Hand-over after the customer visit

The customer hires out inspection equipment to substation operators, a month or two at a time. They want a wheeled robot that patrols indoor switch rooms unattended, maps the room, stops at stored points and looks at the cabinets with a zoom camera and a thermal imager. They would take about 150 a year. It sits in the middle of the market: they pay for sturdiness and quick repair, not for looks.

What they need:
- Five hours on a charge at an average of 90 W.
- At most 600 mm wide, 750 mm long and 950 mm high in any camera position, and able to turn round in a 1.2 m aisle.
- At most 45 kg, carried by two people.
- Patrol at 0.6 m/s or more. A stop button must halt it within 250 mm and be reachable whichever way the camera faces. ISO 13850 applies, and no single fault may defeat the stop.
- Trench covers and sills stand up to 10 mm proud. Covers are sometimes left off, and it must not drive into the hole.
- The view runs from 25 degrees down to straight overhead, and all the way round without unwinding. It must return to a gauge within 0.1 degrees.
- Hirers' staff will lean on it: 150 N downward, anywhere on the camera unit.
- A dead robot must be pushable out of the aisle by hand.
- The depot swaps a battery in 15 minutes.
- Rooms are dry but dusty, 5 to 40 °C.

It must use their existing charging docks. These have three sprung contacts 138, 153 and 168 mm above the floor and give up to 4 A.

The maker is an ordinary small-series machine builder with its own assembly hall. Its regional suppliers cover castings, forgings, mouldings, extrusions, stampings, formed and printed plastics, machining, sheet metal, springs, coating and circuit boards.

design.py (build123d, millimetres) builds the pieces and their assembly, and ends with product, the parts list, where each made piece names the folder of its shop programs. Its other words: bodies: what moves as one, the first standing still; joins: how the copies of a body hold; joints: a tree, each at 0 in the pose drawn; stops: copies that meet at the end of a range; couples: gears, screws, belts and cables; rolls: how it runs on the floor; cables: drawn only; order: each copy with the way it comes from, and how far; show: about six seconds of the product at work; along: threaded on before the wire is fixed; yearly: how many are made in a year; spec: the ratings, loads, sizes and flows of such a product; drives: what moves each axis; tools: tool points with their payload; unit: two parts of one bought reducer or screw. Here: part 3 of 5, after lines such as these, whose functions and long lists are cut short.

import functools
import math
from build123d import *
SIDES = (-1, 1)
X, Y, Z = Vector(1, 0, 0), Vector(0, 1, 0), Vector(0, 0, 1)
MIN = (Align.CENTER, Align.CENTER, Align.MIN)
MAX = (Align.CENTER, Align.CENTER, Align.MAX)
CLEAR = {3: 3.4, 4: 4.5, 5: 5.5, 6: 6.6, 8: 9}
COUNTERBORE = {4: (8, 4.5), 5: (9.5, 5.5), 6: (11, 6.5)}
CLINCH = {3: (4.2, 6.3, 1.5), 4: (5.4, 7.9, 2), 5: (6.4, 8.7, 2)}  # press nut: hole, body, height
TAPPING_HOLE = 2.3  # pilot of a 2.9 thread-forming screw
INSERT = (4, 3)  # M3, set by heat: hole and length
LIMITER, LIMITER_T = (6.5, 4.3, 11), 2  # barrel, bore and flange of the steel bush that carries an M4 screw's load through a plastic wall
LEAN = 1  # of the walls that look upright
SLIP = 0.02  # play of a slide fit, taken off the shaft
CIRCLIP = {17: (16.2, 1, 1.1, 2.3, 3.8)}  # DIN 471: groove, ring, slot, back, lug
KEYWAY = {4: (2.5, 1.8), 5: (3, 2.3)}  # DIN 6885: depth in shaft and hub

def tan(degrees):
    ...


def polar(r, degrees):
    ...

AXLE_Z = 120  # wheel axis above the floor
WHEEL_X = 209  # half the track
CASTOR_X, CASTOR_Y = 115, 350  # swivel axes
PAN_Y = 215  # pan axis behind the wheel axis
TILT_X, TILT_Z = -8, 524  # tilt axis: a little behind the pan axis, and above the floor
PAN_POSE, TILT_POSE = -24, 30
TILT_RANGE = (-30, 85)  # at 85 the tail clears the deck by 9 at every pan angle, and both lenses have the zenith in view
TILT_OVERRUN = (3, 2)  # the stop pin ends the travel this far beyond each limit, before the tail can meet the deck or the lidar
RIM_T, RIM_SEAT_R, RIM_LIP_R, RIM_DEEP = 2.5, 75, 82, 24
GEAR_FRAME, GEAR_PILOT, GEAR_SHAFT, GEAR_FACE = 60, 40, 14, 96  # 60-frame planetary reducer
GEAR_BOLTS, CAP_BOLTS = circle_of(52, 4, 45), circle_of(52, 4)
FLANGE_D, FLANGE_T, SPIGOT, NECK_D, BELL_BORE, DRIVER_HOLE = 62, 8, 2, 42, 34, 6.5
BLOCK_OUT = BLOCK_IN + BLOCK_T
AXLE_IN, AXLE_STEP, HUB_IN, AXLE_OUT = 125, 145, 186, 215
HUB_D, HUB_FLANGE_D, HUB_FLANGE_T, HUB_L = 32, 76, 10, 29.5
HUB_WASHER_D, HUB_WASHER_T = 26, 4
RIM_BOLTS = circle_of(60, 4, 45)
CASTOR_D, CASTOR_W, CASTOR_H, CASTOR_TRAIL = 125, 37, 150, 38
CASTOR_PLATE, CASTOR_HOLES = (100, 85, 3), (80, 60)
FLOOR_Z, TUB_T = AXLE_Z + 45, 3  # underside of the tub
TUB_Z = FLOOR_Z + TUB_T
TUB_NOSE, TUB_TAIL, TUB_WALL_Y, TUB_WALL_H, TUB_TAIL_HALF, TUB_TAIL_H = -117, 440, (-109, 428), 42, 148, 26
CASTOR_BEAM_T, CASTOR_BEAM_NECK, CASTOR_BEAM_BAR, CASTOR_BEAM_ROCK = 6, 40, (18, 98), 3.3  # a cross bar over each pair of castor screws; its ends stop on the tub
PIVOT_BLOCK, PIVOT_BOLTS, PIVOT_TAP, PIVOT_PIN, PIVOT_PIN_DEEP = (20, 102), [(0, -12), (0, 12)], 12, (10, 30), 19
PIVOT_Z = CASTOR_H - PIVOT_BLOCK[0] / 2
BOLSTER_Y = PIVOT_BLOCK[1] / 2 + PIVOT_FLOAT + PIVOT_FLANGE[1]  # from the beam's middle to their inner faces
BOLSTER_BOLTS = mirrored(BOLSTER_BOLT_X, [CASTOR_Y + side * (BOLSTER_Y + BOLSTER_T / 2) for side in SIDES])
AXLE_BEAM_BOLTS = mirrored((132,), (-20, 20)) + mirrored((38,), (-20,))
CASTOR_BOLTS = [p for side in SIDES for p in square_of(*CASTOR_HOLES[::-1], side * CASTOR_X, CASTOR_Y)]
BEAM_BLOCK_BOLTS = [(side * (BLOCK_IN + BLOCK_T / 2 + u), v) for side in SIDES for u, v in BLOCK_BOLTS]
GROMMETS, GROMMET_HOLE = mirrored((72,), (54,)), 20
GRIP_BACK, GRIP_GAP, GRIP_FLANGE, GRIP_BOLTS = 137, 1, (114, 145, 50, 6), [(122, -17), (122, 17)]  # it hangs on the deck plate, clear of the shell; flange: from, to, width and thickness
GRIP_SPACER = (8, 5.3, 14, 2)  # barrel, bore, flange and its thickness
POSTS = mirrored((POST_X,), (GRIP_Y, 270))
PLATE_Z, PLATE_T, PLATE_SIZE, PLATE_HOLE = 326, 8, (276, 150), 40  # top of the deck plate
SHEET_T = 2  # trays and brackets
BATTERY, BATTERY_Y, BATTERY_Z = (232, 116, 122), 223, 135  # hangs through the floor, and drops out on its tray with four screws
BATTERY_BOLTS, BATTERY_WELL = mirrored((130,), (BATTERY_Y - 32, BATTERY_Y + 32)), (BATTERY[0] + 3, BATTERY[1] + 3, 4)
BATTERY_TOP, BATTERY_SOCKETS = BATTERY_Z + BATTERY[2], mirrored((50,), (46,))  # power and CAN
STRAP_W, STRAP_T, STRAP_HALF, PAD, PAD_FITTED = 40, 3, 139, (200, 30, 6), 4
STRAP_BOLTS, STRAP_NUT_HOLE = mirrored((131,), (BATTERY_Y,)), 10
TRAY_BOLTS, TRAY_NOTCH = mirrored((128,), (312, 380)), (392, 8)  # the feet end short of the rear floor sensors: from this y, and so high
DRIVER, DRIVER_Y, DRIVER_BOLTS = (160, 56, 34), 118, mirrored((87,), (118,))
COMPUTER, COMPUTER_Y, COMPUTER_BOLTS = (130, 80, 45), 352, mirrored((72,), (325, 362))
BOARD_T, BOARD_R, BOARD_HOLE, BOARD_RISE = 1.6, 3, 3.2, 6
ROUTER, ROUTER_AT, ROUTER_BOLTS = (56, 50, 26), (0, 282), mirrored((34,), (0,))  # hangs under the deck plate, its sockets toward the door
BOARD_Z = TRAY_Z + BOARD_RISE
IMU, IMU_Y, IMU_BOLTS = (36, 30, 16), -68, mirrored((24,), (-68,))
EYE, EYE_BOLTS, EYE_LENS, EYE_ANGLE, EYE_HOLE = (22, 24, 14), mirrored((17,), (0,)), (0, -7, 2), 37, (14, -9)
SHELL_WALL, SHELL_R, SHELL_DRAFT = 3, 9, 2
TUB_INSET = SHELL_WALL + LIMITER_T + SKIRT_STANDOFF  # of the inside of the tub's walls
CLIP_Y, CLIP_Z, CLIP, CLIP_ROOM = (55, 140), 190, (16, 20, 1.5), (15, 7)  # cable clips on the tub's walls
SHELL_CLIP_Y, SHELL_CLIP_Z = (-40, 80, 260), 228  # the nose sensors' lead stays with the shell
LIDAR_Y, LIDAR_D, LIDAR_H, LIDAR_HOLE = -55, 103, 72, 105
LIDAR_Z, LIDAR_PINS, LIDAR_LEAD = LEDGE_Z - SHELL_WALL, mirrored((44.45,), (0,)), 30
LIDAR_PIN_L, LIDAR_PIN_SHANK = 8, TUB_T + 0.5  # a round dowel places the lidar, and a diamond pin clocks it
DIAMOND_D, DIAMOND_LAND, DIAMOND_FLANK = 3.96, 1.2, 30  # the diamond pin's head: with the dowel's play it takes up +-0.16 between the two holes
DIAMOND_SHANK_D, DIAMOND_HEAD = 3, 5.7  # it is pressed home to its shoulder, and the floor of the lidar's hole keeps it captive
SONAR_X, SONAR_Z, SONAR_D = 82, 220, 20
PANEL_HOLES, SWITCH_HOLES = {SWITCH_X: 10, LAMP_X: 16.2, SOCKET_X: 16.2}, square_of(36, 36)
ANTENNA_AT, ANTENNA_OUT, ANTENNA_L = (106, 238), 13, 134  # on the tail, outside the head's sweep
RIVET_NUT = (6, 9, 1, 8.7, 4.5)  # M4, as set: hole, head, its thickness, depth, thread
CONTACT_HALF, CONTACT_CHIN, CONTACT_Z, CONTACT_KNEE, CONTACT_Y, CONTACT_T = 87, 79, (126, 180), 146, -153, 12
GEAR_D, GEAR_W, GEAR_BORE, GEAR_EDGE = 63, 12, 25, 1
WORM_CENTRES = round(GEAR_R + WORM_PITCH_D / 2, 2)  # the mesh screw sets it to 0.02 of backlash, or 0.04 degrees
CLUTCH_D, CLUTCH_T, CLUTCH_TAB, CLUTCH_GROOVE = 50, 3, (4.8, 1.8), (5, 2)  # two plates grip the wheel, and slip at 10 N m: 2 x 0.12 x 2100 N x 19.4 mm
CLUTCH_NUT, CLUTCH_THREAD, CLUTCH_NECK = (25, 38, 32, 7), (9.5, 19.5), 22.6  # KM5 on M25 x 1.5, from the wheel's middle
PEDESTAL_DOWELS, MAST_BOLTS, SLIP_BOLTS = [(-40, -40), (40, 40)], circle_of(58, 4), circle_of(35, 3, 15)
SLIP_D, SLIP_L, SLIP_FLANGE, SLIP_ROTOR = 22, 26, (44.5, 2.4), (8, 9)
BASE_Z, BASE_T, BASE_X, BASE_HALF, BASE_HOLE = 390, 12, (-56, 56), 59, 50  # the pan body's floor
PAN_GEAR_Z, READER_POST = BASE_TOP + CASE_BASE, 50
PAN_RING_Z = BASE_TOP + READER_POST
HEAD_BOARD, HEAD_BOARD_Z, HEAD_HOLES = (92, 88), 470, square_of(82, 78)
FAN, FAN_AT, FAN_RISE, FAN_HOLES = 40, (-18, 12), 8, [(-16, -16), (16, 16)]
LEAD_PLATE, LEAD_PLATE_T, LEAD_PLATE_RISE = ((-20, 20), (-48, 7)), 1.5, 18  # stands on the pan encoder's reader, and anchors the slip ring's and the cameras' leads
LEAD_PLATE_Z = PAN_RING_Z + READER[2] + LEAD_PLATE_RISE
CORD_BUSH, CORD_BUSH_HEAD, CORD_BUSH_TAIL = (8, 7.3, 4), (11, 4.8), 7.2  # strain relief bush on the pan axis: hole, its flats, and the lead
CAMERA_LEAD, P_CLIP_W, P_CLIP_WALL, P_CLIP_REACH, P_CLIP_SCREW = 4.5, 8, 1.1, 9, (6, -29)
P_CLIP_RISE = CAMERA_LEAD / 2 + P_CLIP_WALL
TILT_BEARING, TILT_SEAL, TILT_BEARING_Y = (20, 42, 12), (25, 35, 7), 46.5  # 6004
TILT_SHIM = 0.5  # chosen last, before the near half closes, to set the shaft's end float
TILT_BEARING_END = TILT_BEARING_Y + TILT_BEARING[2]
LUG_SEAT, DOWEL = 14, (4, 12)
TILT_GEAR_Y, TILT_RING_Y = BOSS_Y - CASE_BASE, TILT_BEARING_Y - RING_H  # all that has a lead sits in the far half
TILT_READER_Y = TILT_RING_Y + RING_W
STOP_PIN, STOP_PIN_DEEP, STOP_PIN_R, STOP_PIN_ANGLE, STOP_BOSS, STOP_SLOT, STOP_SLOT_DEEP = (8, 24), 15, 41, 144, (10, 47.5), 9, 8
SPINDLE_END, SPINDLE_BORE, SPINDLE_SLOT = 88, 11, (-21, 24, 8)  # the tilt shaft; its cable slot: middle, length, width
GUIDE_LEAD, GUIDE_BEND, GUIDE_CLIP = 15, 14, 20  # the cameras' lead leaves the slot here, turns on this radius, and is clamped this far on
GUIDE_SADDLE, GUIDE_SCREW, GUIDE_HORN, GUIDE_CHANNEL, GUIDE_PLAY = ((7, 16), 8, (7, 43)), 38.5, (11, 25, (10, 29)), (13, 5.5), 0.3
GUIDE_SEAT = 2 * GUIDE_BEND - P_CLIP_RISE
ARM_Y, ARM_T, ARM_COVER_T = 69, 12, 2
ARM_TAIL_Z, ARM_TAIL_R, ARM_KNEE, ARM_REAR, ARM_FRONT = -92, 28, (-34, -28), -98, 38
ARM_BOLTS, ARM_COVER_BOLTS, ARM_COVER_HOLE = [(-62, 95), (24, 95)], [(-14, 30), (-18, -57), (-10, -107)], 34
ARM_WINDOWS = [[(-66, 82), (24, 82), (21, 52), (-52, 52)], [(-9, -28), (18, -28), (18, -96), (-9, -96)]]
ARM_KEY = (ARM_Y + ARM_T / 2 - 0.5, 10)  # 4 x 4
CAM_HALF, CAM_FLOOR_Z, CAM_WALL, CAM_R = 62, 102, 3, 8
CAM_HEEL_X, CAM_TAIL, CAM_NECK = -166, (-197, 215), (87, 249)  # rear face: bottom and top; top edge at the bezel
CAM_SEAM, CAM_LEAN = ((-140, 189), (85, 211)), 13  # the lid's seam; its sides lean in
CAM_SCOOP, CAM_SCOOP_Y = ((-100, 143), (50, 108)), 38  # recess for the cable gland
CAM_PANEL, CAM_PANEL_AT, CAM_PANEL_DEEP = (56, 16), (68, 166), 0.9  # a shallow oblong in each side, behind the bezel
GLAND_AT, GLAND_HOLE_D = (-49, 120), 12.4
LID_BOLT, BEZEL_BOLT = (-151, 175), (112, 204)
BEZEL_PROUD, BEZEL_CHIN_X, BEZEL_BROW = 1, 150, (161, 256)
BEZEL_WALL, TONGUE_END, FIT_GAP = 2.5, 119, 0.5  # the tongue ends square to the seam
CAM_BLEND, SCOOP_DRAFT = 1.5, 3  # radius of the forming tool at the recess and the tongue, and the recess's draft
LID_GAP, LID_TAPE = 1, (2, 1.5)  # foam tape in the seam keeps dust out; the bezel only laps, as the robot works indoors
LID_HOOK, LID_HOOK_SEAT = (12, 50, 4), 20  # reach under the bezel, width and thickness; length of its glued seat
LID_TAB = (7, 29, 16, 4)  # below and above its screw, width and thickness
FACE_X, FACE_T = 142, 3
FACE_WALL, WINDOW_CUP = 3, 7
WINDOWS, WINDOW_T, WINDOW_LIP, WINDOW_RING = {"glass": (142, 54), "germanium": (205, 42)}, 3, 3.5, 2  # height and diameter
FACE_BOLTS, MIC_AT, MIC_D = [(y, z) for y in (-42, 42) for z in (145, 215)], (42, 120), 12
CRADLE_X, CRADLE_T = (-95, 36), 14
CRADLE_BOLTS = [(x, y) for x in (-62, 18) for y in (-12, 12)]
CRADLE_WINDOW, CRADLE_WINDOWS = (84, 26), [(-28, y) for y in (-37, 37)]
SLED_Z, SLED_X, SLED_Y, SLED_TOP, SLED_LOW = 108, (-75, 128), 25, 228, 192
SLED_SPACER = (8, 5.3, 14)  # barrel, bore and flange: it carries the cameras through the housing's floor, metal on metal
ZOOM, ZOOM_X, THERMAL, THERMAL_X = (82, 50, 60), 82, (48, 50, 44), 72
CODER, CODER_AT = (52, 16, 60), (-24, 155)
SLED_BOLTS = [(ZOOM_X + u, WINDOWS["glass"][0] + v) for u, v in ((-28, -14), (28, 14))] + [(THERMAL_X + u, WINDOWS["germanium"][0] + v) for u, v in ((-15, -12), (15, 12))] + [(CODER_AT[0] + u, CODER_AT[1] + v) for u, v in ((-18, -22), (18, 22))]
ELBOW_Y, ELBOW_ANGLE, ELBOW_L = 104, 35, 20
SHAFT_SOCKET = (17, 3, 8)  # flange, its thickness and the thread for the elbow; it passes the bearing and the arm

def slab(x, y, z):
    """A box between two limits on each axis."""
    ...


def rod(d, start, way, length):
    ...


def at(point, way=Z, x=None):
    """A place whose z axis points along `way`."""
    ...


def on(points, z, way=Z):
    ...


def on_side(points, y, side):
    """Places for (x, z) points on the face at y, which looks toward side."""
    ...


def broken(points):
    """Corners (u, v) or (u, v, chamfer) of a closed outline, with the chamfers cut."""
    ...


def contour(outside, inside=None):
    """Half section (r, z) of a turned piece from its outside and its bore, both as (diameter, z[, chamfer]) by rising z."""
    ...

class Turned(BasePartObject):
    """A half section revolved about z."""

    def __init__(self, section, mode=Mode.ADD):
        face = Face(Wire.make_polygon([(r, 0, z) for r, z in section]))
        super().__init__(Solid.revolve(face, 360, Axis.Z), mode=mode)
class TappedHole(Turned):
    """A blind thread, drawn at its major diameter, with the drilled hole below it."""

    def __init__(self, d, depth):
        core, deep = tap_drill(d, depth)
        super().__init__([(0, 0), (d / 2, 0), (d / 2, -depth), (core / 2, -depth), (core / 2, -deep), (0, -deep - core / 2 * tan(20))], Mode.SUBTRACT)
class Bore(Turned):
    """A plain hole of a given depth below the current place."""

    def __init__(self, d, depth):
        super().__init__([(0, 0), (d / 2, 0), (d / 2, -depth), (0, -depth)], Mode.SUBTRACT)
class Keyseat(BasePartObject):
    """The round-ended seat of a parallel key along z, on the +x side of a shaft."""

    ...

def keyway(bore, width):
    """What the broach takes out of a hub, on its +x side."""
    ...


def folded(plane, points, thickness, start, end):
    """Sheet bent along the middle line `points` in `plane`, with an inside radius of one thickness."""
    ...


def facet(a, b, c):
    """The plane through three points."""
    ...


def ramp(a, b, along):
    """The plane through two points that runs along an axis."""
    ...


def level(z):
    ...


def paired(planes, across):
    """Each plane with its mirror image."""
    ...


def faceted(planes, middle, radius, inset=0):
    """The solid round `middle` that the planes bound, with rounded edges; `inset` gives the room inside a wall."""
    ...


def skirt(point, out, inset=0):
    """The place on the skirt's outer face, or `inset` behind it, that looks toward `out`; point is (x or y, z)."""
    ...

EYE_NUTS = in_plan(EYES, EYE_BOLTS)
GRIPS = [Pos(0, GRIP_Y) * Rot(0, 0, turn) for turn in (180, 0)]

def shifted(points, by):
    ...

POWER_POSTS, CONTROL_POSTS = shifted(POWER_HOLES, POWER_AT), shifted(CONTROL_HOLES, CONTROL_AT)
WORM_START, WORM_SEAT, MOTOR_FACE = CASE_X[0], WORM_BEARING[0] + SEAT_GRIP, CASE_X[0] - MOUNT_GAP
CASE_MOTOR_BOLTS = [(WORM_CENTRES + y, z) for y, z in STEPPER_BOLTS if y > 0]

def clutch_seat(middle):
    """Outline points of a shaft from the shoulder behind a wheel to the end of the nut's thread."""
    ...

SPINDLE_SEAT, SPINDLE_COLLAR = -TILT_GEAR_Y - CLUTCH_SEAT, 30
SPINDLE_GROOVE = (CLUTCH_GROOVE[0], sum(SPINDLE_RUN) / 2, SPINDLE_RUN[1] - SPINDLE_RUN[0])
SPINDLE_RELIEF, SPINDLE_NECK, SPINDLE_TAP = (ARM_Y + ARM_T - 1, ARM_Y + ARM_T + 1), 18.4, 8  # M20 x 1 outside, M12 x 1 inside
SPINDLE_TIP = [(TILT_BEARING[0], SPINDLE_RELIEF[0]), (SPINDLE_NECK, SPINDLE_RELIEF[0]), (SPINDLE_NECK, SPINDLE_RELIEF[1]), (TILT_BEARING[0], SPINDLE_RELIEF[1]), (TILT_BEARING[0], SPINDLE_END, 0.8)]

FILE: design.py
SPINDLE = contour(
    [
        *[(d, -z, *edge) for d, z, *edge in SPINDLE_TIP[::-1]], (TILT_BEARING[0], -TILT_RING_Y), (SPINDLE_COLLAR, -TILT_RING_Y, 0.3), (SPINDLE_COLLAR, SPINDLE_SEAT, 0.3),
        *clutch_seat(-TILT_GEAR_Y), (CLUTCH_NECK, TILT_BEARING_Y - TILT_SHIM), (TILT_BEARING[0], TILT_BEARING_Y - TILT_SHIM), *SPINDLE_TIP,
    ],
    [(SPINDLE_BORE, -SPINDLE_END), (SPINDLE_BORE, SPINDLE_END)],
)


def make_tilt_shaft():
    with BuildPart() as shaft:
        Turned(SPINDLE)
        Keyseat(GEAR_BORE, *SPINDLE_GROOVE, CLUTCH_GROOVE[1])
        Keyseat(GEAR_BORE, SPINDLE_SLOT[2], -SPINDLE_SLOT[0], SPINDLE_SLOT[1], GEAR_BORE / 2)
        for side in SIDES:
            Keyseat(TILT_BEARING[0], 4, side * ARM_KEY[0], ARM_KEY[1])
            with Locations(at((0, 0, side * SPINDLE_END), Z * side)):
                Bore(12, SPINDLE_TAP)
        add(rod(3, (0, 0, GUIDE_SCREW), X, GEAR_BORE), mode=Mode.SUBTRACT)
    return shaft.part


GUIDE_CLIP_AT = at((GUIDE_SEAT, GUIDE_CLIP, GUIDE_LEAD + P_CLIP_REACH), X, Y)


def make_lead_guide():
    """In the tilt shaft's frame: it lines the slot, and its horn turns the lead round to a clip, from where it winds like a clock spring."""
    (middle, long, wide), (saddle_x, saddle_half, saddle_z), (root, tip, horn_z) = SPINDLE_SLOT, GUIDE_SADDLE, GUIDE_HORN
    with BuildPart() as guide:
        with BuildSketch(Plane.XY.offset(horn_z[0])) as horn:
            Polygon((root, P_CLIP_RISE), (GUIDE_SEAT, P_CLIP_RISE), (GUIDE_SEAT, tip), (root, tip), align=None)
            fillet(horn.vertices().group_by(Axis.X)[-1].sort_by(Axis.Y)[0], GUIDE_BEND - P_CLIP_RISE)
        extrude(amount=horn_z[1] - horn_z[0])
        add(slab(saddle_x, (-saddle_half, saddle_half), saddle_z))
        Cylinder(CLUTCH_NECK / 2, 2 * SPINDLE_END, mode=Mode.SUBTRACT)
        with BuildSketch(Plane((SPINDLE_BORE / 2 - 2, 0, -middle), Z, X)):
            SlotOverall(long - GUIDE_PLAY, wide - GUIDE_PLAY)
        extrude(amount=CLUTCH_NECK / 2 - 2)
        with BuildSketch(Plane((0, 0, GUIDE_LEAD + (GUIDE_CHANNEL[0] - GUIDE_CHANNEL[1]) / 2), Z, X)):
            SlotOverall(*GUIDE_CHANNEL)
        extrude(amount=saddle_x[1], mode=Mode.SUBTRACT)
        add(rod(CLEAR[3], (0, 0, GUIDE_SCREW), X, saddle_x[1]), mode=Mode.SUBTRACT)
        with Locations(GUIDE_CLIP_AT):
            Bore(TAPPING_HOLE, 9)
    return guide.part


SLEEVE = contour([(TILT_SEAL[0], 0, 1), (TILT_SEAL[0], ARM_Y - TILT_BEARING_END, 0.3)], [(TILT_BEARING[0] + 0.05, 0, 0.3), (TILT_BEARING[0] + 0.05, ARM_Y - TILT_BEARING_END, 0.3)])


def make_seal_sleeve():
    with BuildPart() as sleeve:
        Turned(SLEEVE)
    return sleeve.part


# ================================================================ head
def arm_outline():
    with BuildSketch() as outline:
        with BuildLine():
            Polyline((ARM_TAIL_R, ARM_TAIL_Z), (ARM_TAIL_R, 0), (ARM_FRONT, CAM_FLOOR_Z), (ARM_REAR, CAM_FLOOR_Z), ARM_KNEE, (-ARM_TAIL_R, ARM_TAIL_Z))
            ThreePointArc((-ARM_TAIL_R, ARM_TAIL_Z), (0, ARM_TAIL_Z - ARM_TAIL_R), (ARM_TAIL_R, ARM_TAIL_Z))
        make_face()
        fillet(outline.vertices().group_by(Axis.Y)[-1], 5)
        fillet(outline.vertices().filter_by(lambda v: ARM_KNEE[1] - 1 < v.Y < 1), 60)
    return outline.sketch


ARM_BORE = TILT_BEARING[0] + SLIP
STOP_SLOT_PLAY = math.degrees((STOP_SLOT - STOP_PIN[0]) / 2 / STOP_PIN_R)
STOP_SLOT_START, STOP_SLOT_END = STOP_PIN_ANGLE - TILT_RANGE[1] - TILT_OVERRUN[1] + STOP_SLOT_PLAY, STOP_PIN_ANGLE - TILT_RANGE[0] + TILT_OVERRUN[0] - STOP_SLOT_PLAY


def make_arm():
    with BuildPart() as arm:
        with BuildSketch():
            add(arm_outline())
            for corners in ARM_WINDOWS:
                with BuildSketch(mode=Mode.PRIVATE) as window:
                    Polygon(*corners, align=None)
                    fillet(window.vertices(), 8)
                add(window.sketch_local, mode=Mode.SUBTRACT)
            for d, points in ((CLEAR[5], ARM_BOLTS), (3, ARM_COVER_BOLTS)):
                with Locations(*points):
                    Circle(d / 2, mode=Mode.SUBTRACT)
        extrude(amount=ARM_T, dir=Z)
        with BuildSketch(Plane.XY.offset(ARM_T)):  # faces the body on the far arm, and lies under the cover on the near one
            SlotArc(Edge.make_circle(STOP_PIN_R, start_angle=STOP_SLOT_START, end_angle=STOP_SLOT_END), STOP_SLOT)
        extrude(amount=-STOP_SLOT_DEEP, mode=Mode.SUBTRACT)
        Turned([(0, 0), (ARM_BORE / 2 + 0.5, 0), (ARM_BORE / 2, 0.5), (ARM_BORE / 2, ARM_T - 0.5), (ARM_BORE / 2 + 0.5, ARM_T), (0, ARM_T)], Mode.SUBTRACT)
        add(keyway(TILT_BEARING[0], 4), mode=Mode.SUBTRACT)
    return arm.part


def make_arm_cover():
    with BuildPart() as cover:
        with BuildSketch():
            add(arm_outline())
            offset(amount=-1)
            for d, points in ((ARM_COVER_HOLE, [(0, 0)]), (CLEAR[5], ARM_BOLTS), (CLEAR[3], ARM_COVER_BOLTS)):
                with Locations(*points):
                    Circle(d / 2, mode=Mode.SUBTRACT)
        extrude(amount=ARM_COVER_T, dir=Z)
    return cover.part


CRADLE_TAP = 13


def make_cradle():
    with BuildPart() as cradle:
        add(slab(CRADLE_X, (-ARM_Y, ARM_Y), (CAM_FLOOR_Z - CRADLE_T, CAM_FLOOR_Z)))
        with BuildSketch(Plane.XY.offset(CAM_FLOOR_Z)):
            with Locations(*CRADLE_WINDOWS):
                RectangleRounded(*CRADLE_WINDOW, 8)
            with Locations(*CRADLE_BOLTS):
                Circle(2.5)
        extrude(amount=-CRADLE_T, mode=Mode.SUBTRACT)
        with Locations(*[place for side in SIDES for place in on_side(ARM_BOLTS, side * ARM_Y, side)]):
            TappedHole(5, CRADLE_TAP)
    return cradle.part


def camera_side():
    """The head's side, which leans in a little below the seam."""
    (x0, z0), (x1, z1) = CAM_SEAM
    return facet((x1, CAM_HALF, z1), (x0, CAM_HALF, z0), (x1, CAM_HALF - z1 * tan(LEAN), 0))


def on_skin(point, side, inset=0):
    """The place on the head's side at (x, z), or `inset` under it."""
    (x, z), (origin, normal) = point, camera_side()
    normal = normal if normal.Y > 0 else -normal
    skin = Vector(x, origin.Y - (normal.X * (x - origin.X) + normal.Z * (z - origin.Z)) / normal.Y, z) - normal * inset
    out = Vector(normal.X, side * normal.Y, normal.Z)
    return at((skin.X, side * skin.Y, skin.Z), out, Z - out * out.Z)


CAM_MIDDLE = (0, 0, CAM_FLOOR_Z + 50)


def camera_planes():
    """The head's faces below the seam, above it, and those that run through it; they run on beyond the bezel."""
    (tail_x, tail_z), (neck_x, neck_z), ((x0, z0), (x1, z1)) = CAM_TAIL, CAM_NECK, CAM_SEAM
    lid_side = facet((x0, CAM_HALF, z0 + 2), (x1, CAM_HALF, z1 + 2), (x1, CAM_HALF - 30 * tan(CAM_LEAN), z1 + 32))
    lower, upper = [level(CAM_FLOOR_Z), *paired([camera_side()], Y)], [ramp((tail_x, 0, tail_z), (neck_x, 0, neck_z), Y), *paired([lid_side], Y)]
    return lower, upper, [ramp((CAM_HEEL_X, 0, CAM_FLOOR_Z), (tail_x, 0, tail_z), Y), (X * (BEZEL_BROW[0] + 40), X)]


@functools.cache
def camera_body(inset):
    """The head's skin, or what lies `inset` under it."""
    return faceted([plane for planes in camera_planes() for plane in planes], CAM_MIDDLE, CAM_R, inset)


def between(start, end):
    return slab((start, end), (-99, 99), (0, 400))


def seam_plane(lift):
    (x0, z0), (x1, z1) = CAM_SEAM
    return Plane((x0, 0, z0 + lift), z_dir=(z0 - z1, 0, x1 - x0))


SEAM_SLOPE = seam_plane(0).z_dir.get_angle(Z)
TONGUE = BEZEL_WALL - BEZEL_PROUD + FIT_GAP  # how far the tongue and the hook lie under the skin
LID_SCREWS = [on_skin(LID_BOLT, side) for side in SIDES]
BEZEL_SCREWS = [on_skin(BEZEL_BOLT, side, -BEZEL_PROUD) for side in SIDES]
INSERTS = [place * Pos(0, 0, -deep) for places, deep in ((LID_SCREWS, CAM_WALL), (BEZEL_SCREWS, BEZEL_PROUD + TONGUE)) for place in places]
LID_TABS = [at(place.position, place.z_axis.direction, seam_plane(0).z_dir - place.z_axis.direction * place.z_axis.direction.dot(seam_plane(0).z_dir)) for place in INSERTS[:2]]
GLAND_HOLE = at((CAM_SCOOP[0][0], *GLAND_AT), X)
CAM_PANELS = [Plane(on_skin(CAM_PANEL_AT, side).position, Z, Y * side) for side in SIDES]
HOUSING_HOLES = [(SLED_SPACER[0] + 0.2, CAM_WALL, on(CRADLE_BOLTS, CAM_FLOOR_Z, -Z)), (CLEAR[3], CAM_WALL, LID_SCREWS), (INSERT[0], CAM_WALL, INSERTS[2:]), (GLAND_HOLE_D, CAM_WALL, [GLAND_HOLE])]


@functools.cache
def housing_body(inset):
    """The housing's skin, or its forming tool: a heel, a keel between the recesses, the sides above them, and the tongue for the bezel."""
    (lower, _, ends), ((x0, z0), (x1, z1)), deep = camera_planes(), CAM_SCOOP, CAM_WALL + CAM_BLEND
    brim, neck = seam_plane(40), CAM_NECK[0]
    core, tongue = (faceted([*lower, *ends, (brim.origin, brim.z_dir)], CAM_MIDDLE, CAM_R, deep + step) for step in (0, TONGUE))
    keel = paired([(Vector(0, CAM_SCOOP_Y, CAM_FLOOR_Z), Vector(0, 1, -tan(SCOOP_DRAFT)).normalized())], Y)
    ceiling = (Vector(x0, 0, z0), Vector(z1 - z0, 0, x0 - x1).normalized())
    blocks = []
    for block, planes in ((core, [(X * x0, X)]), (core, [*keel, (X * (neck - 2), X)]), (core, [ceiling, (X * neck, X)]), (tongue, [(X * (neck - 16), -X)])):
        for point, out in planes:
            block = block.split(Plane(point - out * deep, z_dir=out), Keep.BOTTOM)
        blocks.append(block.offset_3d(None, deep - inset, kind=Kind.ARC))
    return blocks[0].fuse(*blocks[1:]).clean()

def make_camera_housing():
    seam = seam_plane(0)
    with BuildPart() as housing:
        add(housing_body(0))
        add(housing_body(CAM_WALL), mode=Mode.SUBTRACT)
        split(bisect_by=seam, keep=Keep.BOTTOM)
        split(bisect_by=Plane((TONGUE_END, 0, BEZEL_BOLT[1]), z_dir=Y.cross(seam.z_dir)), keep=Keep.BOTTOM)
        with BuildSketch(*CAM_PANELS):
            SlotOverall(*CAM_PANEL)
        extrude(amount=CAM_PANEL_DEEP, both=True, mode=Mode.SUBTRACT)
        for d, deep, places in HOUSING_HOLES:
            with Locations(*places):
                Bore(d, deep)
    return housing.part


def make_camera_lid():
    with BuildPart() as lid:
        add(camera_body(0) & between(-300, CAM_NECK[0]))
        add(camera_body(CAM_WALL), mode=Mode.SUBTRACT)
        split(bisect_by=seam_plane(LID_GAP), keep=Keep.TOP)
    return lid.part


def make_lid_tab():
    """Glued inside the lid, it reaches down to a rear screw: x runs up from the screw, z outward."""
    below, over, wide, thick = LID_TAB
    with BuildPart() as tab:
        with BuildSketch(Plane.XZ):
            Polygon((-below, 0), (-below, -thick), (over / 2, -thick), (over - thick, -thick - 3), (over, -thick - 3), (over, 0), align=None)
        extrude(amount=wide / 2, both=True)
        add(LID_TABS[1].inverse() * camera_body(CAM_WALL), mode=Mode.INTERSECT)
        Bore(INSERT[0], thick)
    return tab.part


def make_lid_hook():
    """Glued under the lid's roof, it reaches under the bezel."""
    (reach, wide, thick), (neck_x, neck_z) = LID_HOOK, CAM_NECK
    top, tip, root = neck_z - TONGUE, neck_x + reach, neck_x - LID_HOOK_SEAT
    with BuildPart() as hook:
        with BuildSketch(Plane.XZ):
            Polygon(*broken([(root, top - thick - 3), (neck_x, top - thick - 3), (tip - 3, top - thick), (tip, top - thick), (tip, top, 1), (root, top)]), align=None)
        extrude(amount=wide / 2, both=True)
        add(between(root, neck_x + FIT_GAP) - camera_body(CAM_WALL), mode=Mode.SUBTRACT)
    return hook.part


WINDOW_SEAT = WINDOW_T + 0.8 * WINDOW_RING  # the ring is squeezed by a fifth
BEZEL_BACK = CAM_NECK[0] + 0.2
BEZEL_FRONT = Plane((BEZEL_CHIN_X, 0, CAM_FLOOR_Z), z_dir=(BEZEL_BROW[1] - CAM_FLOOR_Z, 0, BEZEL_CHIN_X - BEZEL_BROW[0]))


def make_bezel():
    with BuildPart() as bezel:
        add(camera_body(-BEZEL_PROUD) & between(BEZEL_BACK, 300))
        split(bisect_by=BEZEL_FRONT, keep=Keep.BOTTOM)
        for room in (between(0, FACE_X - FACE_WALL), between(FACE_X, 300)):  # the sleeve and the hood; the wall between them is closed from floor to roof
            add(camera_body(BEZEL_WALL - BEZEL_PROUD) & room, mode=Mode.SUBTRACT)
        for z, d in WINDOWS.values():
            seat, lip = d / 2 + 0.3, d / 2 - WINDOW_LIP
            with Locations(at((FACE_X, 0, z), X)):
                Turned([(0, -1), (seat + 2.6, -1), (seat + 2.3, -WINDOW_CUP), (0, -WINDOW_CUP)])
                Turned([(0, 0), (seat + 0.1, 0), (seat, -WINDOW_SEAT), (lip + 0.1, -WINDOW_SEAT), (lip, -WINDOW_CUP), (0, -WINDOW_CUP)], Mode.SUBTRACT)
        with Locations(*[at((FACE_X, y, z), X) for y, z in FACE_BOLTS]):
            Turned([(0, -1), (3.1, -1), (2.9, -WINDOW_CUP), (0, -WINDOW_CUP)])
            Bore(TAPPING_HOLE, WINDOW_CUP)
        with Locations(at((FACE_X, *MIC_AT), X)):
            Bore(MIC_D + 0.3, FACE_WALL)
        with Locations(*BEZEL_SCREWS):
            Bore(CLEAR[3], 5)
    return bezel.part


FACE_OUTLINE = [(57.8, 104.1), (59.9, 217), (51.4, 253.2)]  # half widths and heights, inside the hood


def make_face_plate():
    """Lies flat: x across, y the height above the tilt axis."""
    with BuildPart() as plate:
        with BuildSketch() as outline:
            Polygon(*FACE_OUTLINE, *[(-x, y) for x, y in FACE_OUTLINE[::-1]], align=None)
            fillet(outline.vertices(), 6.5)
            for d, points in [*((d - 4, [(0, z)]) for z, d in WINDOWS.values()), (CLEAR[3], FACE_BOLTS), (MIC_D + 0.5, [MIC_AT])]:
                with Locations(*points):
                    Circle(d / 2, mode=Mode.SUBTRACT)
        extrude(amount=FACE_T)
    return plate.part


def make_sled():
    wall, base = SLED_Y + SHEET_T / 2, SLED_Z + SHEET_T / 2
    with BuildPart() as sled:
        add(folded(Plane.YZ, [(-SLED_Y, base), (wall, base), (wall, SLED_TOP)], SHEET_T, *SLED_X))
        with BuildSketch(Plane.XZ):  # the wall steps down under the lid's slope
            Polygon((SLED_X[0], SLED_LOW), (0, SLED_LOW), (SLED_TOP - SLED_LOW, SLED_TOP), (SLED_X[0], SLED_TOP), align=None)
        extrude(amount=2 * SLED_Y, both=True, mode=Mode.SUBTRACT)
        with Locations(*on(CRADLE_BOLTS, SLED_Z + SHEET_T)):
            Bore(CLEAR[5], SHEET_T)
        with Locations(*on_side(SLED_BOLTS, SLED_Y + SHEET_T, 1)):
            Bore(CLEAR[3], SHEET_T)
    return sled.part


# ================================================================ standard parts, to their sizes
def cut_socket(across, top, deep):
    return Solid.extrude(Face(Wire.make_polygon([(*polar(across / math.sqrt(3), a), top) for a in range(0, 360, 60)])), (0, 0, -deep))


@functools.cache
def make_screw(name):
    """The origin is the middle of the face that bears on the work, and the shank points to -z."""
    kind, size = name.split()
    d, length = (float(v) for v in size.lstrip("M").split("x"))
    tip = [(0, -length), (0.39 * d, -length), (d / 2, 0.12 * d - length)]
    head = {3: 5.5, 4: 7, 5: 8.5, 6: 10, 8: 13}.get(d, 5.5) / 2
    dome = {3: 5.7, 4: 7.6, 5: 9.5, 6: 10.5, 8: 14}.get(d, 5.5) / 2
    section, top = {
        "ISO4762": ([*tip, (d / 2, 0), (head, 0), (head, 0.9 * d), (0.9 * head, d), (0, d)], d),
        "ISO7380": ([*tip, (d / 2, 0), (dome, 0), (dome, 0.08 * d), (0.9 * dome, 0.22 * d), (0.68 * dome, 0.42 * d), (0.41 * dome, 0.55 * d), (0, 0.55 * d)], 0.55 * d),
        "ISO10642": ([*tip, (d / 2, -0.62 * d), (1.12 * d, 0), (0, 0)], 0),
        "ISO4026": ([*tip, (d / 2, 0), (0, 0)], 0),
        "TAPPING": ([(0, -length), (0.3, -length), (d / 2, 0.8 * d - length), (d / 2, 0), (0.95 * d, 0), (0.95 * d, 0.48 * d), (0.62 * d, 0.83 * d), (0, 0.83 * d)], 0.83 * d),
    }[kind]
    with BuildPart() as screw:
        Turned(section)
        add(cut_socket({"ISO4762": 0.8, "ISO4026": 0.5}.get(kind, 0.62) * d, top, 0.4 * d), mode=Mode.SUBTRACT)
    return screw.part


def revolved(section):
    with BuildPart() as piece:
        Turned(section)
    return piece.part


def tube(outer, inner, start, end):
    return revolved(contour([(outer, start), (outer, end)], [(inner, start), (inner, end)]))


def raceway(bore, outer, width, play=0):
    """The inner ring's outside, with the track of the balls."""
    land, track = (bore + share * (outer - bore) + play for share in (0.32, 0.2))
    return [(land, 0.25 * width + play / 2), (track, 0.35 * width + play / 2), (track, 0.65 * width - play / 2), (land, 0.75 * width - play / 2)]


def make_inner_ring(bore, outer, width):
    track = raceway(bore, outer, width)
    return revolved(contour([(track[0][0], 0), *track, (track[0][0], width)], [(bore, 0, 0.3), (bore, width, 0.3)]))


def make_outer_ring(bore, outer, width):
    """With the balls and their seals, which lie a little below its faces."""
    balls, rim = raceway(bore, outer, width, 0.06), outer - 0.25 * (outer - bore)
    return revolved(contour([(outer, 0, 0.3), (outer, width, 0.3)], [(rim, 0), (rim, 0.3), (balls[0][0], 0.3), *balls, (balls[0][0], width - 0.3), (rim, width - 0.3), (rim, width)]))


def make_lip_seal(shaft, outer, width):
    """Its air side lies on z = 0. The rubber case is sold 0.2 over its bore and is drawn as fitted"""
    r, h = shaft / 2, (outer - shaft) / 2
    case = [(0.93, 0), (1, 0.1), (1, 0.9), (0.93, 1), (0.76, 1), (0.72, 0.95), (0.72, 0.28)]
    lip = [(0.3, 0.28), (0.25, 0.42), (0.36, 0.6), (0.36, 0.88), (0.3, 0.95), (0.23, 0.95), (0, 0.72), (0.205, 0.28), (0.22, 0)]
    return revolved([(r + a * h, b * width) for a, b in case] + [(r + a * width, b * width) for a, b in lip])


def make_circlip(d):
    groove, thick, _, back, lug = CIRCLIP[d]
    inner, gap = groove / 2, 0.18 * d
    with BuildPart() as ring:
        with BuildSketch():
            with Locations((0, 0.2 * back)):
                Circle(inner + 0.8 * back)
            with Locations((0, -0.6 * inner)):
                Rectangle(3 * gap, inner + lug, align=(Align.CENTER, Align.MAX))
            Circle(inner + lug, mode=Mode.INTERSECT)
            Circle(inner, mode=Mode.SUBTRACT)
            Rectangle(gap, d, align=(Align.CENTER, Align.MAX), mode=Mode.SUBTRACT)
            with Locations(*[(side * gap, -inner - 0.35 * lug) for side in SIDES]):
                Circle(0.22 * lug, mode=Mode.SUBTRACT)
        extrude(amount=thick)
    return ring.part


def make_dowel(d, length):
    return revolved(contour([(d, 0, d / 10), (d, length, d / 10)]))


def make_diamond_pin():
    """Its head bears on two lands only, toward +y and -y."""
    tip = math.sqrt(DIAMOND_D**2 - DIAMOND_LAND**2) / 2 + DIAMOND_LAND / 2 / tan(DIAMOND_FLANK)
    with BuildPart() as pin:
        Turned(contour([(DIAMOND_SHANK_D, 0, 0.4), (DIAMOND_SHANK_D, LIDAR_PIN_SHANK), (DIAMOND_D, LIDAR_PIN_SHANK), (DIAMOND_D, LIDAR_PIN_SHANK + DIAMOND_HEAD, 0.5)]))
        with BuildSketch(Plane.XY.offset(LIDAR_PIN_SHANK)):
            Circle(DOWEL[0])
            Polygon((0, -tip), (tip * tan(DIAMOND_FLANK), 0), (0, tip), (-tip * tan(DIAMOND_FLANK), 0), align=None, mode=Mode.SUBTRACT)
        extrude(amount=DIAMOND_HEAD, mode=Mode.SUBTRACT)
    return pin.part


def make_key(width, length):
    with BuildPart() as key:
        with BuildSketch():
            SlotOverall(length, width)
        extrude(amount=width)
        chamfer(key.faces().filter_by(Axis.Z).edges(), 0.3)
    return key.part


def make_press_nut(d):
    hole, body, high = CLINCH[d]
    return revolved(contour([(hole, -0.9), (hole, 0), (body, 0), (body, high)], [(d, -0.9), (d, high)]))


def make_rivet_nut():
    hole, head, thick, deep, threaded = RIVET_NUT
    return revolved(contour([(hole, -deep, 0.4), (hole, 0), (head, 0), (head, thick)], [(4, -deep), (4, threaded - deep), (4.7, threaded - deep), (4.7, thick)]))


def make_limiter():
    """Its barrel rises through the wall from z = 0, and its flange lies below."""
    barrel, bore, flange = LIMITER
    return revolved(contour([(flange, -LIMITER_T, 0.3), (flange, 0), (barrel, 0), (barrel, SHELL_WALL, 0.2)], [(bore, -LIMITER_T), (bore, SHELL_WALL)]))


def flanged(barrel, bore, length, flange, thick):
    """A bush whose barrel rises from z = 0, with its flange below."""
    return revolved(contour([(flange, -thick), (flange, 0), (barrel, 0), (barrel, length, 0.3)], [(bore, -thick, 0.2), (bore, length)]))


def make_p_clip():
    """Its screw stands on the origin, and the lead runs along x. The loop is sold 0.5 under the lead and is drawn as fitted"""
    with BuildPart() as clip:
        with BuildSketch(Plane.YZ):
            Polygon((-P_CLIP_W / 2, 0), (P_CLIP_REACH, 0), (P_CLIP_REACH, 2 * P_CLIP_WALL), (-P_CLIP_W / 2, 2 * P_CLIP_WALL), align=None)
            with Locations((P_CLIP_REACH, P_CLIP_RISE)):
                Circle(P_CLIP_RISE)
                Circle(CAMERA_LEAD / 2, mode=Mode.SUBTRACT)
        extrude(amount=P_CLIP_W / 2, both=True)
        Cylinder(CLEAR[3] / 2, 2 * P_CLIP_WALL, align=MIN, mode=Mode.SUBTRACT)
    return clip.part


def make_cord_bush():
    """Its head seats on z = 0, and its two halves snap behind the plate. The ridges that grip the lead are left out"""
    (hole, flats, cord), (head, high), neck = CORD_BUSH, CORD_BUSH_HEAD, LEAD_PLATE_T + 0.1
    with BuildPart() as bush_halves:
        Turned(contour([(hole - 1.8, -CORD_BUSH_TAIL), (hole + 1, -neck), (hole - 0.2, -neck), (hole - 0.2, 0)], [(cord, -CORD_BUSH_TAIL), (cord, 0)]))
        Box(2 * hole, flats - 0.2, 2 * CORD_BUSH_TAIL, mode=Mode.INTERSECT)
        Box(2 * hole, 0.3, CORD_BUSH_TAIL, align=MAX, mode=Mode.SUBTRACT)
        Turned(contour([(head, 0), (head, high, 0.8)], [(cord, 0), (cord, high)]))
    return bush_halves.part


def make_hex_standoff(d, length):
    """Its stud lies below z = 0."""
    with BuildPart() as post:
        with BuildSketch():
            RegularPolygon({3: 5.5, 4: 7}[d] / 2, 6, major_radius=False)
        extrude(amount=length)
        Cylinder(d / 2, 2 * d, align=MAX)
        with Locations((0, 0, length)):
            Bore(d, 8)
    return post.part


def make_shaft_nut(bore, outer, face, thick):
    """A slotted KM locknut; its narrow face lies on z = 0."""
    with BuildPart() as nut:
        Turned(contour([(face, 0), (outer, 1.8), (outer, thick, 0.4)], [(bore, 0), (bore, thick)]))
        with PolarLocations(outer / 2, 4):
            Box(4, 4, thick, align=MIN, mode=Mode.SUBTRACT)
    return nut.part


def make_panel_nut(d, across, thick):
    """It lies below z = 0."""
    with BuildPart() as nut:
        with BuildSketch():
            RegularPolygon(across / 2, 6, major_radius=False)
            Circle(d / 2, mode=Mode.SUBTRACT)
        extrude(amount=-thick)
    return nut.part


def make_grommet():
    with BuildPart() as grommet:
        Turned(contour([(GROMMET_HOLE - 2, -TUB_T - 4), (GROMMET_HOLE + 2.5, -TUB_T - 1), (GROMMET_HOLE + 2.5, -TUB_T), (GROMMET_HOLE, -TUB_T), (GROMMET_HOLE, 0), (25, 0), (25, 2, 0.8)], [(15, -TUB_T - 4, 0.4), (15, 2, 0.4)]))
    return grommet.part


def make_o_ring(bore):
    with BuildPart() as ring:
        Torus((bore + WINDOW_RING) / 2, WINDOW_RING / 2)
    return ring.part


TERMINAL_T, TERMINAL_L, TERMINAL_D = 0.8, 17, 4.4


def make_ring_terminal():
    with BuildPart() as terminal:
        with BuildSketch():
            Circle(3.2)
            Rectangle(9, 3, align=(Align.MIN, Align.CENTER))
            Circle(1.6, mode=Mode.SUBTRACT)
        extrude(amount=TERMINAL_T)
        add(rod(TERMINAL_D, (7, 0, TERMINAL_D / 2), X, TERMINAL_L - 7))
    return terminal.part


# ================================================================ bought units, by their outsides
def make_lidar():
    with BuildPart() as base:
        Turned(contour([(LIDAR_D, 0, 1), (LIDAR_D, 20, 0.6)]))
        with Locations(at((0, 0, 0), -Z)):
            Bore(6.35, 8)  # 1/4-20
        with Locations(*on(LIDAR_PINS, 0, -Z)):
            Bore(DOWEL[0] + 0.05, 6)
    return base.part


def make_lidar_window():
    return tube(LIDAR_D - 1.5, 0, 20, 57)


def make_lidar_cap():
    with BuildPart() as cap:
        Turned([(0, 57), (LIDAR_D / 2, 57), (LIDAR_D / 2, LIDAR_H - 4), (LIDAR_D / 4, LIDAR_H), (0, LIDAR_H)])
        fillet(cap.edges().filter_by(GeomType.CIRCLE).group_by(Axis.Z)[1], 4)
    return cap.part


def make_lidar_screw():
    with BuildPart() as screw:
        Turned(contour([(6.35, -9.5, 0.6), (6.35, 0), (9.5, 0), (9.5, 6.35, 0.6)]))
        add(cut_socket(4.76, 6.35, 3), mode=Mode.SUBTRACT)
    return screw.part


def cased(size, ears=(), fins=0):
    """An enclosure that stands on z = 0, on a foot plate with M4 holes."""
    wide, deep, high = size
    with BuildPart() as case:
        with BuildSketch():
            RectangleRounded(wide, deep, 3)
        extrude(amount=high)
        chamfer(case.faces().sort_by(Axis.Z)[-1].edges(), 1)
        if fins:
            with Locations((0, -deep / 4, high)):
                with GridLocations(8, 0, fins, 1):
                    Box(4, deep / 2 + 1, 6, align=MAX, mode=Mode.SUBTRACT)
        if ears:
            with BuildSketch():
                RectangleRounded(2 * max(x for x, _ in ears) + 12, deep - 8, 2)
                with Locations(*ears):
                    Circle(CLEAR[4] / 2, mode=Mode.SUBTRACT)
            extrude(amount=SHEET_T)
    return case.part


def make_battery():
    with BuildPart() as pack:
        Box(*BATTERY, align=MIN)
        fillet(pack.edges(), 4)
        for (x, y), wide in zip(BATTERY_SOCKETS, (24, 12)):  # its two leads leave here
            with Locations((x, y, BATTERY[2])):
                Box(wide, 12, 6, align=MIN)
    return pack.part


def make_wheel_driver():
    return cased(DRIVER, shifted(DRIVER_BOLTS, (0, -DRIVER_Y)), 17)


def make_computer():
    return cased(COMPUTER, shifted(COMPUTER_BOLTS, (0, -COMPUTER_Y)), 15)


def make_router():
    return cased(ROUTER, ROUTER_BOLTS)


def make_inertial_unit():
    return cased(IMU, shifted(IMU_BOLTS, (0, -IMU_Y)))


def make_floor_sensor():
    with BuildPart() as sensor:
        add(cased(EYE, EYE_BOLTS))
        add(rod(6, EYE_LENS, (0, -tan(EYE_ANGLE), -1), 4))  # its lens looks through a hole in the floor
    return sensor.part


SONAR_L = 28


def make_sonar():
    return revolved([(0, -SONAR_L), (SONAR_D / 2, -SONAR_L), (SONAR_D / 2, 0), (11.5, 0), (11.5, 0.8), (10.5, 1.6), (8, 1.6), (7.5, 0.8), (0, 0.8)])


SNIFFER = (40, 36, 14)


def make_air_sensor():
    with BuildPart() as sensor:
        Box(*SNIFFER, align=MAX)
        fillet(sensor.edges().filter_by(Axis.Z), 3)
    return sensor.part


def make_speaker():
    return revolved([(0, -5.5), (8.5, -5.5), (8.5, -3), (16.3, -3), (20, -0.7), (20, 0), (17.4, 0), (6, -1.8), (0, -1)])


STOP_RISE, STOP_DEEP, STOP_BLOCK = 39, 53, (20, 38)
STOP_BARREL = [(22, -21, 0.8), (22, -13), (20.8, -13), (20.8, -11), (22, -11), (22, 0), (29.5, 0), (29.5, 11, 1.2)]


def make_stop_button():
    with BuildPart() as button:
        Turned(contour([*STOP_BARREL, (18, 11), (18, STOP_RISE - 19), (40, STOP_RISE - 19, 1.5), (40, STOP_RISE)]))
        fillet(button.edges().group_by(Axis.Z)[-1], 9)
    return button.part


def make_contact_unit():
    """The terminal blocks behind the stop button."""
    with BuildPart() as block:
        add(slab((-14.5, 14.5), (-14.5, 14.5), (-25, -21)))
        Turned([(11, -21), (12.2, -21), (12.2, -11.2), (11, -11.2), (10.5, -12.4), (10.5, -13), (11, -13)])
        add(slab((-13, 13), (-7, 7), (-21, 0)), mode=Mode.SUBTRACT)  # leaves two latches
        with Locations((0, 0, -STOP_DEEP)):
            Box(*STOP_BLOCK, STOP_DEEP - 25, align=MIN)
    return block.part


SWITCH_PLATE, SWITCH_BODY = (48, 5), (43, 29.6)


def make_main_switch():
    """Front plate, knob and spindle of a cam switch."""
    side, thick = SWITCH_PLATE
    with BuildPart() as switch:
        with BuildSketch():
            RectangleRounded(side, side, 3)
        extrude(amount=thick)
        Turned(contour([(5.8, -SHELL_WALL - 4), (5.8, 0), (29, 0), (29, thick + 3)]))
        with BuildSketch(Plane.XY.offset(thick + 3)):
            SlotOverall(34, 8, rotation=90)
        extrude(amount=17, taper=3)
        with Locations(*on(SWITCH_HOLES, thick)):
            Bore(4.2, thick)
            Bore(8.2, thick / 2)
    return switch.part


def make_switch_body():
    side, deep = SWITCH_BODY
    with BuildPart() as body:
        with BuildSketch():
            RectangleRounded(side, side, 3)
        extrude(amount=-deep)
        Bore(6, 5)
        with Locations(*SWITCH_HOLES):
            Bore(4, 12)
    return body.part


LAMP_L, SOCKET_L, ANTENNA_STUD = 26, 16, 12


def make_lamp():
    with BuildPart() as lamp:
        Turned(contour([(16, -LAMP_L), (16, 0), (18, 0), (18, 2, 0.6), (14, 2), (14, 10)]))
        fillet(lamp.edges().group_by(Axis.Z)[-1], 5)
    return lamp.part


def make_charge_socket():
    return revolved(contour([(16, -SOCKET_L), (16, 0), (19, 0), (19, 2.5), (16, 2.5), (16, 10, 0.5)], [(0, -SOCKET_L), (0, 2), (13.2, 2), (13.2, 10)]))


def make_antenna():
    """Its stud lies along z, and its rod is swung up toward +y."""
    with BuildPart() as antenna:
        with Locations(at((0, 0, ANTENNA_OUT), (0, 1, tan(SHELL_DRAFT)))):
            Turned(contour([(13, -7, 2), (13, 26), (11, ANTENNA_L)]))
        fillet(antenna.edges().group_by(Axis.Y)[-1], 4.5)
        Turned(contour([(6.35, -ANTENNA_STUD), (6.35, 0), (10, 0), (10, ANTENNA_OUT)]))
    return antenna.part


def make_slip_ring():
    with BuildPart() as stator:
        Turned(contour([(SLIP_FLANGE[0], -SLIP_FLANGE[1]), (SLIP_FLANGE[0], 0), (SLIP_D, 0), (SLIP_D, SLIP_L, 0.5)], [(0, -SLIP_FLANGE[1]), (0, 6), (SLIP_ROTOR[0] + 0.1, 6), (SLIP_ROTOR[0] + 0.1, SLIP_L)]))
        with Locations(*SLIP_BOLTS):
            Bore(CLEAR[3], SLIP_FLANGE[1])
    return stator.part


def make_slip_rotor():
    return tube(SLIP_ROTOR[0], 0, 6.1, SLIP_L + SLIP_ROTOR[1])


def make_fan():
    with BuildPart() as fan:
        with BuildSketch():
            RectangleRounded(FAN, FAN, 4)
            Circle(18.7, mode=Mode.SUBTRACT)
            with GridLocations(32, 32, 2, 2):
                Circle(1.75, mode=Mode.SUBTRACT)
        extrude(amount=10)
        Cylinder(10.5, 9, align=MIN)
        with PolarLocations(14.5, 3, 20):  # struts
            Box(10, 2, 2, align=MIN)
        for a in range(7):
            add(Rot(0, 0, a * 360 / 7) * Pos(14, 0, 6) * Rot(30, 0, 0) * slab((-5, 3.5), (-4, 4), (-0.4, 0.4)))
    return fan.part


def make_shaft_socket():
    flange, thick, barrel = SHAFT_SOCKET
    return revolved(contour([(12, -6), (12, 0), (flange, 0), (flange, thick, 0.5), (12, thick), (12, thick + barrel, 0.5)]))


ELBOW_NUT = (SHAFT_SOCKET[1] + 1, SHAFT_SOCKET[1] + SHAFT_SOCKET[2])


def make_elbow():
    """An angled M12 plug, keyed to its socket and held by a free coupling nut; its outlet points along +x."""
    rise, (foot, seat) = ELBOW_Y - SPINDLE_END, ELBOW_NUT
    with BuildPart() as elbow:
        Turned(contour([(18, foot, 0.5), (18, seat - 1), (24, seat - 1), (24, rise + 7, 4)], [(12, foot), (12, seat), (0, seat), (0, rise + 7)]))
        add(rod(9, (0, 0, rise), X, ELBOW_L))
    return elbow.part


def make_shaft_plug():
    with BuildPart() as plug:
        Turned(contour([(12, -6), (12, 0), (17, 0), (17, 3, 0.8)]))
        add(cut_socket(6, 3, 5), mode=Mode.SUBTRACT)
    return plug.part


GLAND_H = 19


def make_gland():
    with BuildPart() as gland:
        Turned(contour([(12, -6), (12, 0), (11.6, 0), (11.6, 8), (13.8, 8), (13.8, GLAND_H, 2.5)]))
        for start, high in ((0, 4.6), (7.5, 7)):
            with BuildSketch(Plane.XY.offset(start)):
                RegularPolygon(8, 6, major_radius=False)
            extrude(amount=high)
        Cylinder(2.6, 3 * GLAND_H, mode=Mode.SUBTRACT)
    return gland.part


def optic(size, middle, height, lens=0):
    """A module on the sled's wall, in the head's frame, with its M3 holes and its lens."""
    long, wide, high = size
    with BuildPart() as unit:
        add(slab((middle - long / 2, middle + long / 2), (SLED_Y - wide, SLED_Y), (height - high / 2, height + high / 2)))
        chamfer(unit.edges().filter_by(Axis.X), 2)
        if lens:
            with Locations(at((middle + long / 2, 0, height), X)):
                reach = FACE_X - WINDOW_CUP - 2 - middle - long / 2
                Turned(contour([(lens, 0), (lens, reach, 1)], [(0, 0), (0, reach - 1), (lens - 6, reach - 3), (lens - 6, reach)]))
        with Locations(*on_side(optic_bolts(size, middle, height), SLED_Y, 1)):
            Bore(3, 6)
    return unit.part


def optic_bolts(size, middle, height):
    return [(x, z) for x, z in SLED_BOLTS if abs(x - middle) < size[0] / 2 and abs(z - height) < size[2] / 2]


OPTICS = {"Zoom camera": (ZOOM, ZOOM_X, WINDOWS["glass"][0]), "Thermal camera": (THERMAL, THERMAL_X, WINDOWS["germanium"][0]), "Video encoder": (CODER, *CODER_AT)}


def make_zoom_camera():
    return optic(*OPTICS["Zoom camera"], 44)


def make_thermal_camera():
    return optic(*OPTICS["Thermal camera"], 34)


def make_video_encoder():
    return optic(*OPTICS["Video encoder"])


def make_sled_spacer():
    barrel, bore, flange = SLED_SPACER
    return revolved(contour([(barrel, CAM_FLOOR_Z), (barrel, CAM_FLOOR_Z + CAM_WALL), (flange, CAM_FLOOR_Z + CAM_WALL), (flange, SLED_Z)], [(bore, CAM_FLOOR_Z), (bore, SLED_Z)]))


def make_lid_tape():
    """As it lies on the housing's rim, before the lid squeezes it."""
    wide, thick = LID_TAPE
    edge = (CAM_WALL - wide) / 2
    with BuildPart() as tape:
        add(camera_body(edge) & between(-300, CAM_NECK[0] - CAM_WALL))
        add(camera_body(edge + wide), mode=Mode.SUBTRACT)
        split(bisect_by=seam_plane(0), keep=Keep.TOP)
        split(bisect_by=seam_plane(thick), keep=Keep.BOTTOM)
    return tape.part


def make_cable_clip():
    (long, high, base), (room_high, room_deep) = CLIP, CLIP_ROOM
    with BuildPart() as clip:
        Box(long, high, base, align=MIN)
        Box(long / 2, room_high + 2 * base, room_deep + 2 * base, align=MIN)
        fillet(clip.edges().filter_by(Axis.X).group_by(Axis.Z)[-1], 2)
        with Locations((0, 0, base)):
            Box(long, room_high, room_deep, align=MIN, mode=Mode.SUBTRACT)
    return clip.part


def make_microphone():
    with BuildPart() as mic:
        Turned(contour([(MIC_D + 3, -2), (MIC_D + 3, 0), (MIC_D + 0.2, 0), (MIC_D + 0.2, FACE_WALL + 12)]))
        fillet(mic.edges().group_by(Axis.Z)[-1], 4)
    return mic.part


# ================================================================ frames
DRIVES = [at((0, 0, AXLE_Z), X * side, Z) for side in SIDES]  # z along the axle, x up
MOTORS = [drive * Rot(0, 0, turn) for drive, turn in zip(DRIVES, (0, 180))]  # both point rearward
CASTORS = [Pos(side * CASTOR_X, CASTOR_Y, CASTOR_H) * Rot(0, 0, -90) for side in SIDES]
PIVOT = Pos(0, CASTOR_Y, PIVOT_Z)
BOLSTERS = [PIVOT * at((0, side * BOLSTER_Y, 0), Y * side, X * -side) for side in SIDES]
POST_AXIS = Pos(0, PAN_Y, 0)
PAN = POST_AXIS * Rot(0, 0, PAN_POSE)
HALVES = PAN * Location(Plane.XZ)
TILT = PAN * Pos(TILT_X, 0, TILT_Z) * Rot(0, -TILT_POSE, 0)
SPINDLE_AT = TILT * Location(Plane.XZ)
WORM_DRIVES = [PAN * Pos(0, 0, PAN_GEAR_Z), PAN * at((TILT_X, TILT_GEAR_Y, TILT_Z), -Y, Z)]
WORMS = [drive * at((0, WORM_CENTRES, 0), X, -Y) for drive in WORM_DRIVES]
STEPPERS = [worm * Pos(0, 0, MOTOR_FACE) * Rot(0, 0, turn) for worm, turn in zip(WORMS, (90, 0))]
RINGS = [POST_AXIS * Pos(0, 0, PAN_RING_Z), SPINDLE_AT * at((0, 0, -TILT_RING_Y), -Z, X)]
WHEELS = [POST_AXIS * Pos(0, 0, PAN_GEAR_Z), SPINDLE_AT * Pos(0, 0, -TILT_GEAR_Y)]
MOTOR_MOUNTS = [drive * at((MOTOR_FACE, y, z), X) for drive in WORM_DRIVES for y, z in CASE_MOTOR_BOLTS]
READERS = [PAN * Pos(0, 0, PAN_RING_Z) * Rot(0, 0, -90), PAN * at((TILT_X, TILT_READER_Y, TILT_Z), -Y, Z)]
BOARD_PLATE_AT = PAN * at((BASE_X[1] + SHEET_T, 0, 0), -X, -Y)
HEAD_BOARD_AT = BOARD_PLATE_AT * Pos(0, HEAD_BOARD_Z, SHEET_T + BOARD_RISE)
LEAD_PLATE_AT = PAN * Pos(0, 0, LEAD_PLATE_Z)
P_CLIPS = [LEAD_PLATE_AT * Pos(*P_CLIP_SCREW, LEAD_PLATE_T), SPINDLE_AT * GUIDE_CLIP_AT * Rot(0, 0, 180)]
CONTACTS = at((0, TUB_NOSE, 0), -Y, X)
CONTACT_BACK = TUB_NOSE - CONTACT_Y - CONTACT_T
FACE = TILT * at((FACE_X, 0, 0), X, Y)
GLAND = TILT * at((CAM_SCOOP[0][0], *GLAND_AT), X, Z)
CLIPS = [skirt((y, CLIP_Z), X * side, TUB_INSET) * Rot(180, 0, 0) for side in SIDES for y in CLIP_Y]
SHELL_CLIPS = [skirt((y, SHELL_CLIP_Z), X, SHELL_WALL) * Rot(180, 0, 0) for y in SHELL_CLIP_Y]
BEHIND = Pos(0, 0, -SHELL_WALL)
ROUTER_PLACE = at((*ROUTER_AT, PLATE_Z - PLATE_T), -Z, X)


def within(frames, places):
    """Each place in each frame."""
    return [frame * place for frame in (frames if isinstance(frames, list) else [frames]) for place in places]


def up(*heights):
    return [Pos(0, 0, z) for z in heights]


def key_at(shaft, width, middle):
    return at((shaft / 2 - KEYWAY[width][0], 0, middle), X, Z)


def at_ends(z):
    """On both ends of the tilt shaft, facing outward: far, then near."""
    return [SPINDLE_AT * at((0, 0, side * z), Z * side, X) for side in SIDES]


def on_arms(points, z):
    return [SPINDLE_AT * at((x, y, side * z), Z * side) for side in SIDES for x, y in points]


def both_sides(points, y):
    return [place for side in SIDES for place in on_side(points, side * y, side)]


def floor_bolts(points, thick=SHEET_T):
    return on(points, TUB_Z + thick)


CASTOR_WASHER = (16, 8.4, 1.6)  # ISO 7089 M8
CASTOR_SEATS = on(CASTOR_BOLTS, CASTOR_H - CASTOR_PLATE[2], -Z)
GRIP_SEATS = within(GRIPS, on(GRIP_BOLTS, PLATE_Z - PLATE_T - GRIP_FLANGE[3]))

# Every screw: its size and its places. Those that bear on metal, and the five locknuts, go in with medium thread locker.
SCREWS = {
    "Reducer screw": ("ISO4762 M5x16", within(DRIVES, on(GEAR_BOLTS, GEAR_FACE + FLANGE_T))),
    "Cap screw": ("ISO4762 M4x45", within(DRIVES, on(CAP_BOLTS, BLOCK_OUT + FLANGE_T))),
    "Block screw": ("ISO4762 M6x16", on(BEAM_BLOCK_BOLTS, FLOOR_Z - COUNTERBORE[6][1])),
    "Rim screw": ("ISO4762 M6x14", within(DRIVES, on(RIM_BOLTS, WHEEL_X + RIM_T))),
    "Hub screw": ("ISO4762 M6x30", within(DRIVES, up(HUB_IN + HUB_L + HUB_WASHER_T))),
    "Castor screw": ("ISO4762 M8x10", within(CASTOR_SEATS, up(CASTOR_WASHER[2]))),
    "Pivot screw": ("ISO7380 M6x16", within(Pos(0, CASTOR_Y), on(PIVOT_BOLTS, CASTOR_H + CASTOR_BEAM_T))),
    "Bolster screw": ("ISO7380 M5x12", floor_bolts(BOLSTER_BOLTS, 0)),
    "Beam screw": ("ISO7380 M6x12", floor_bolts(AXLE_BEAM_BOLTS, 0)),
    "Post screw": ("ISO7380 M6x16", on(POSTS, FLOOR_Z, -Z)),
    "Deck screw": ("ISO10642 M6x20", on(POSTS, PLATE_Z)),

    "Grip screw": ("ISO4762 M5x16", within(GRIP_SEATS, [at((0, 0, -GRIP_SPACER[3]), -Z)])),
    "Battery screw": ("ISO4762 M5x10", on(BATTERY_BOLTS, FLOOR_Z - SHEET_T, -Z)),
    "Strap screw": ("ISO4762 M4x10", floor_bolts(STRAP_BOLTS, STRAP_T)),
    "Tray screw": ("ISO4762 M4x8", floor_bolts(TRAY_BOLTS)),
    "Unit screw": ("ISO4762 M4x8", floor_bolts(DRIVER_BOLTS + IMU_BOLTS + EYE_NUTS)),
    "Computer screw": ("ISO4762 M4x8", floor_bolts(COMPUTER_BOLTS)),
    "Router screw": ("ISO4762 M4x8", within(ROUTER_PLACE, on(ROUTER_BOLTS, SHEET_T))),
    "Board screw": ("ISO4762 M3x8", on(POWER_POSTS + CONTROL_POSTS, BOARD_Z + BOARD_T)),
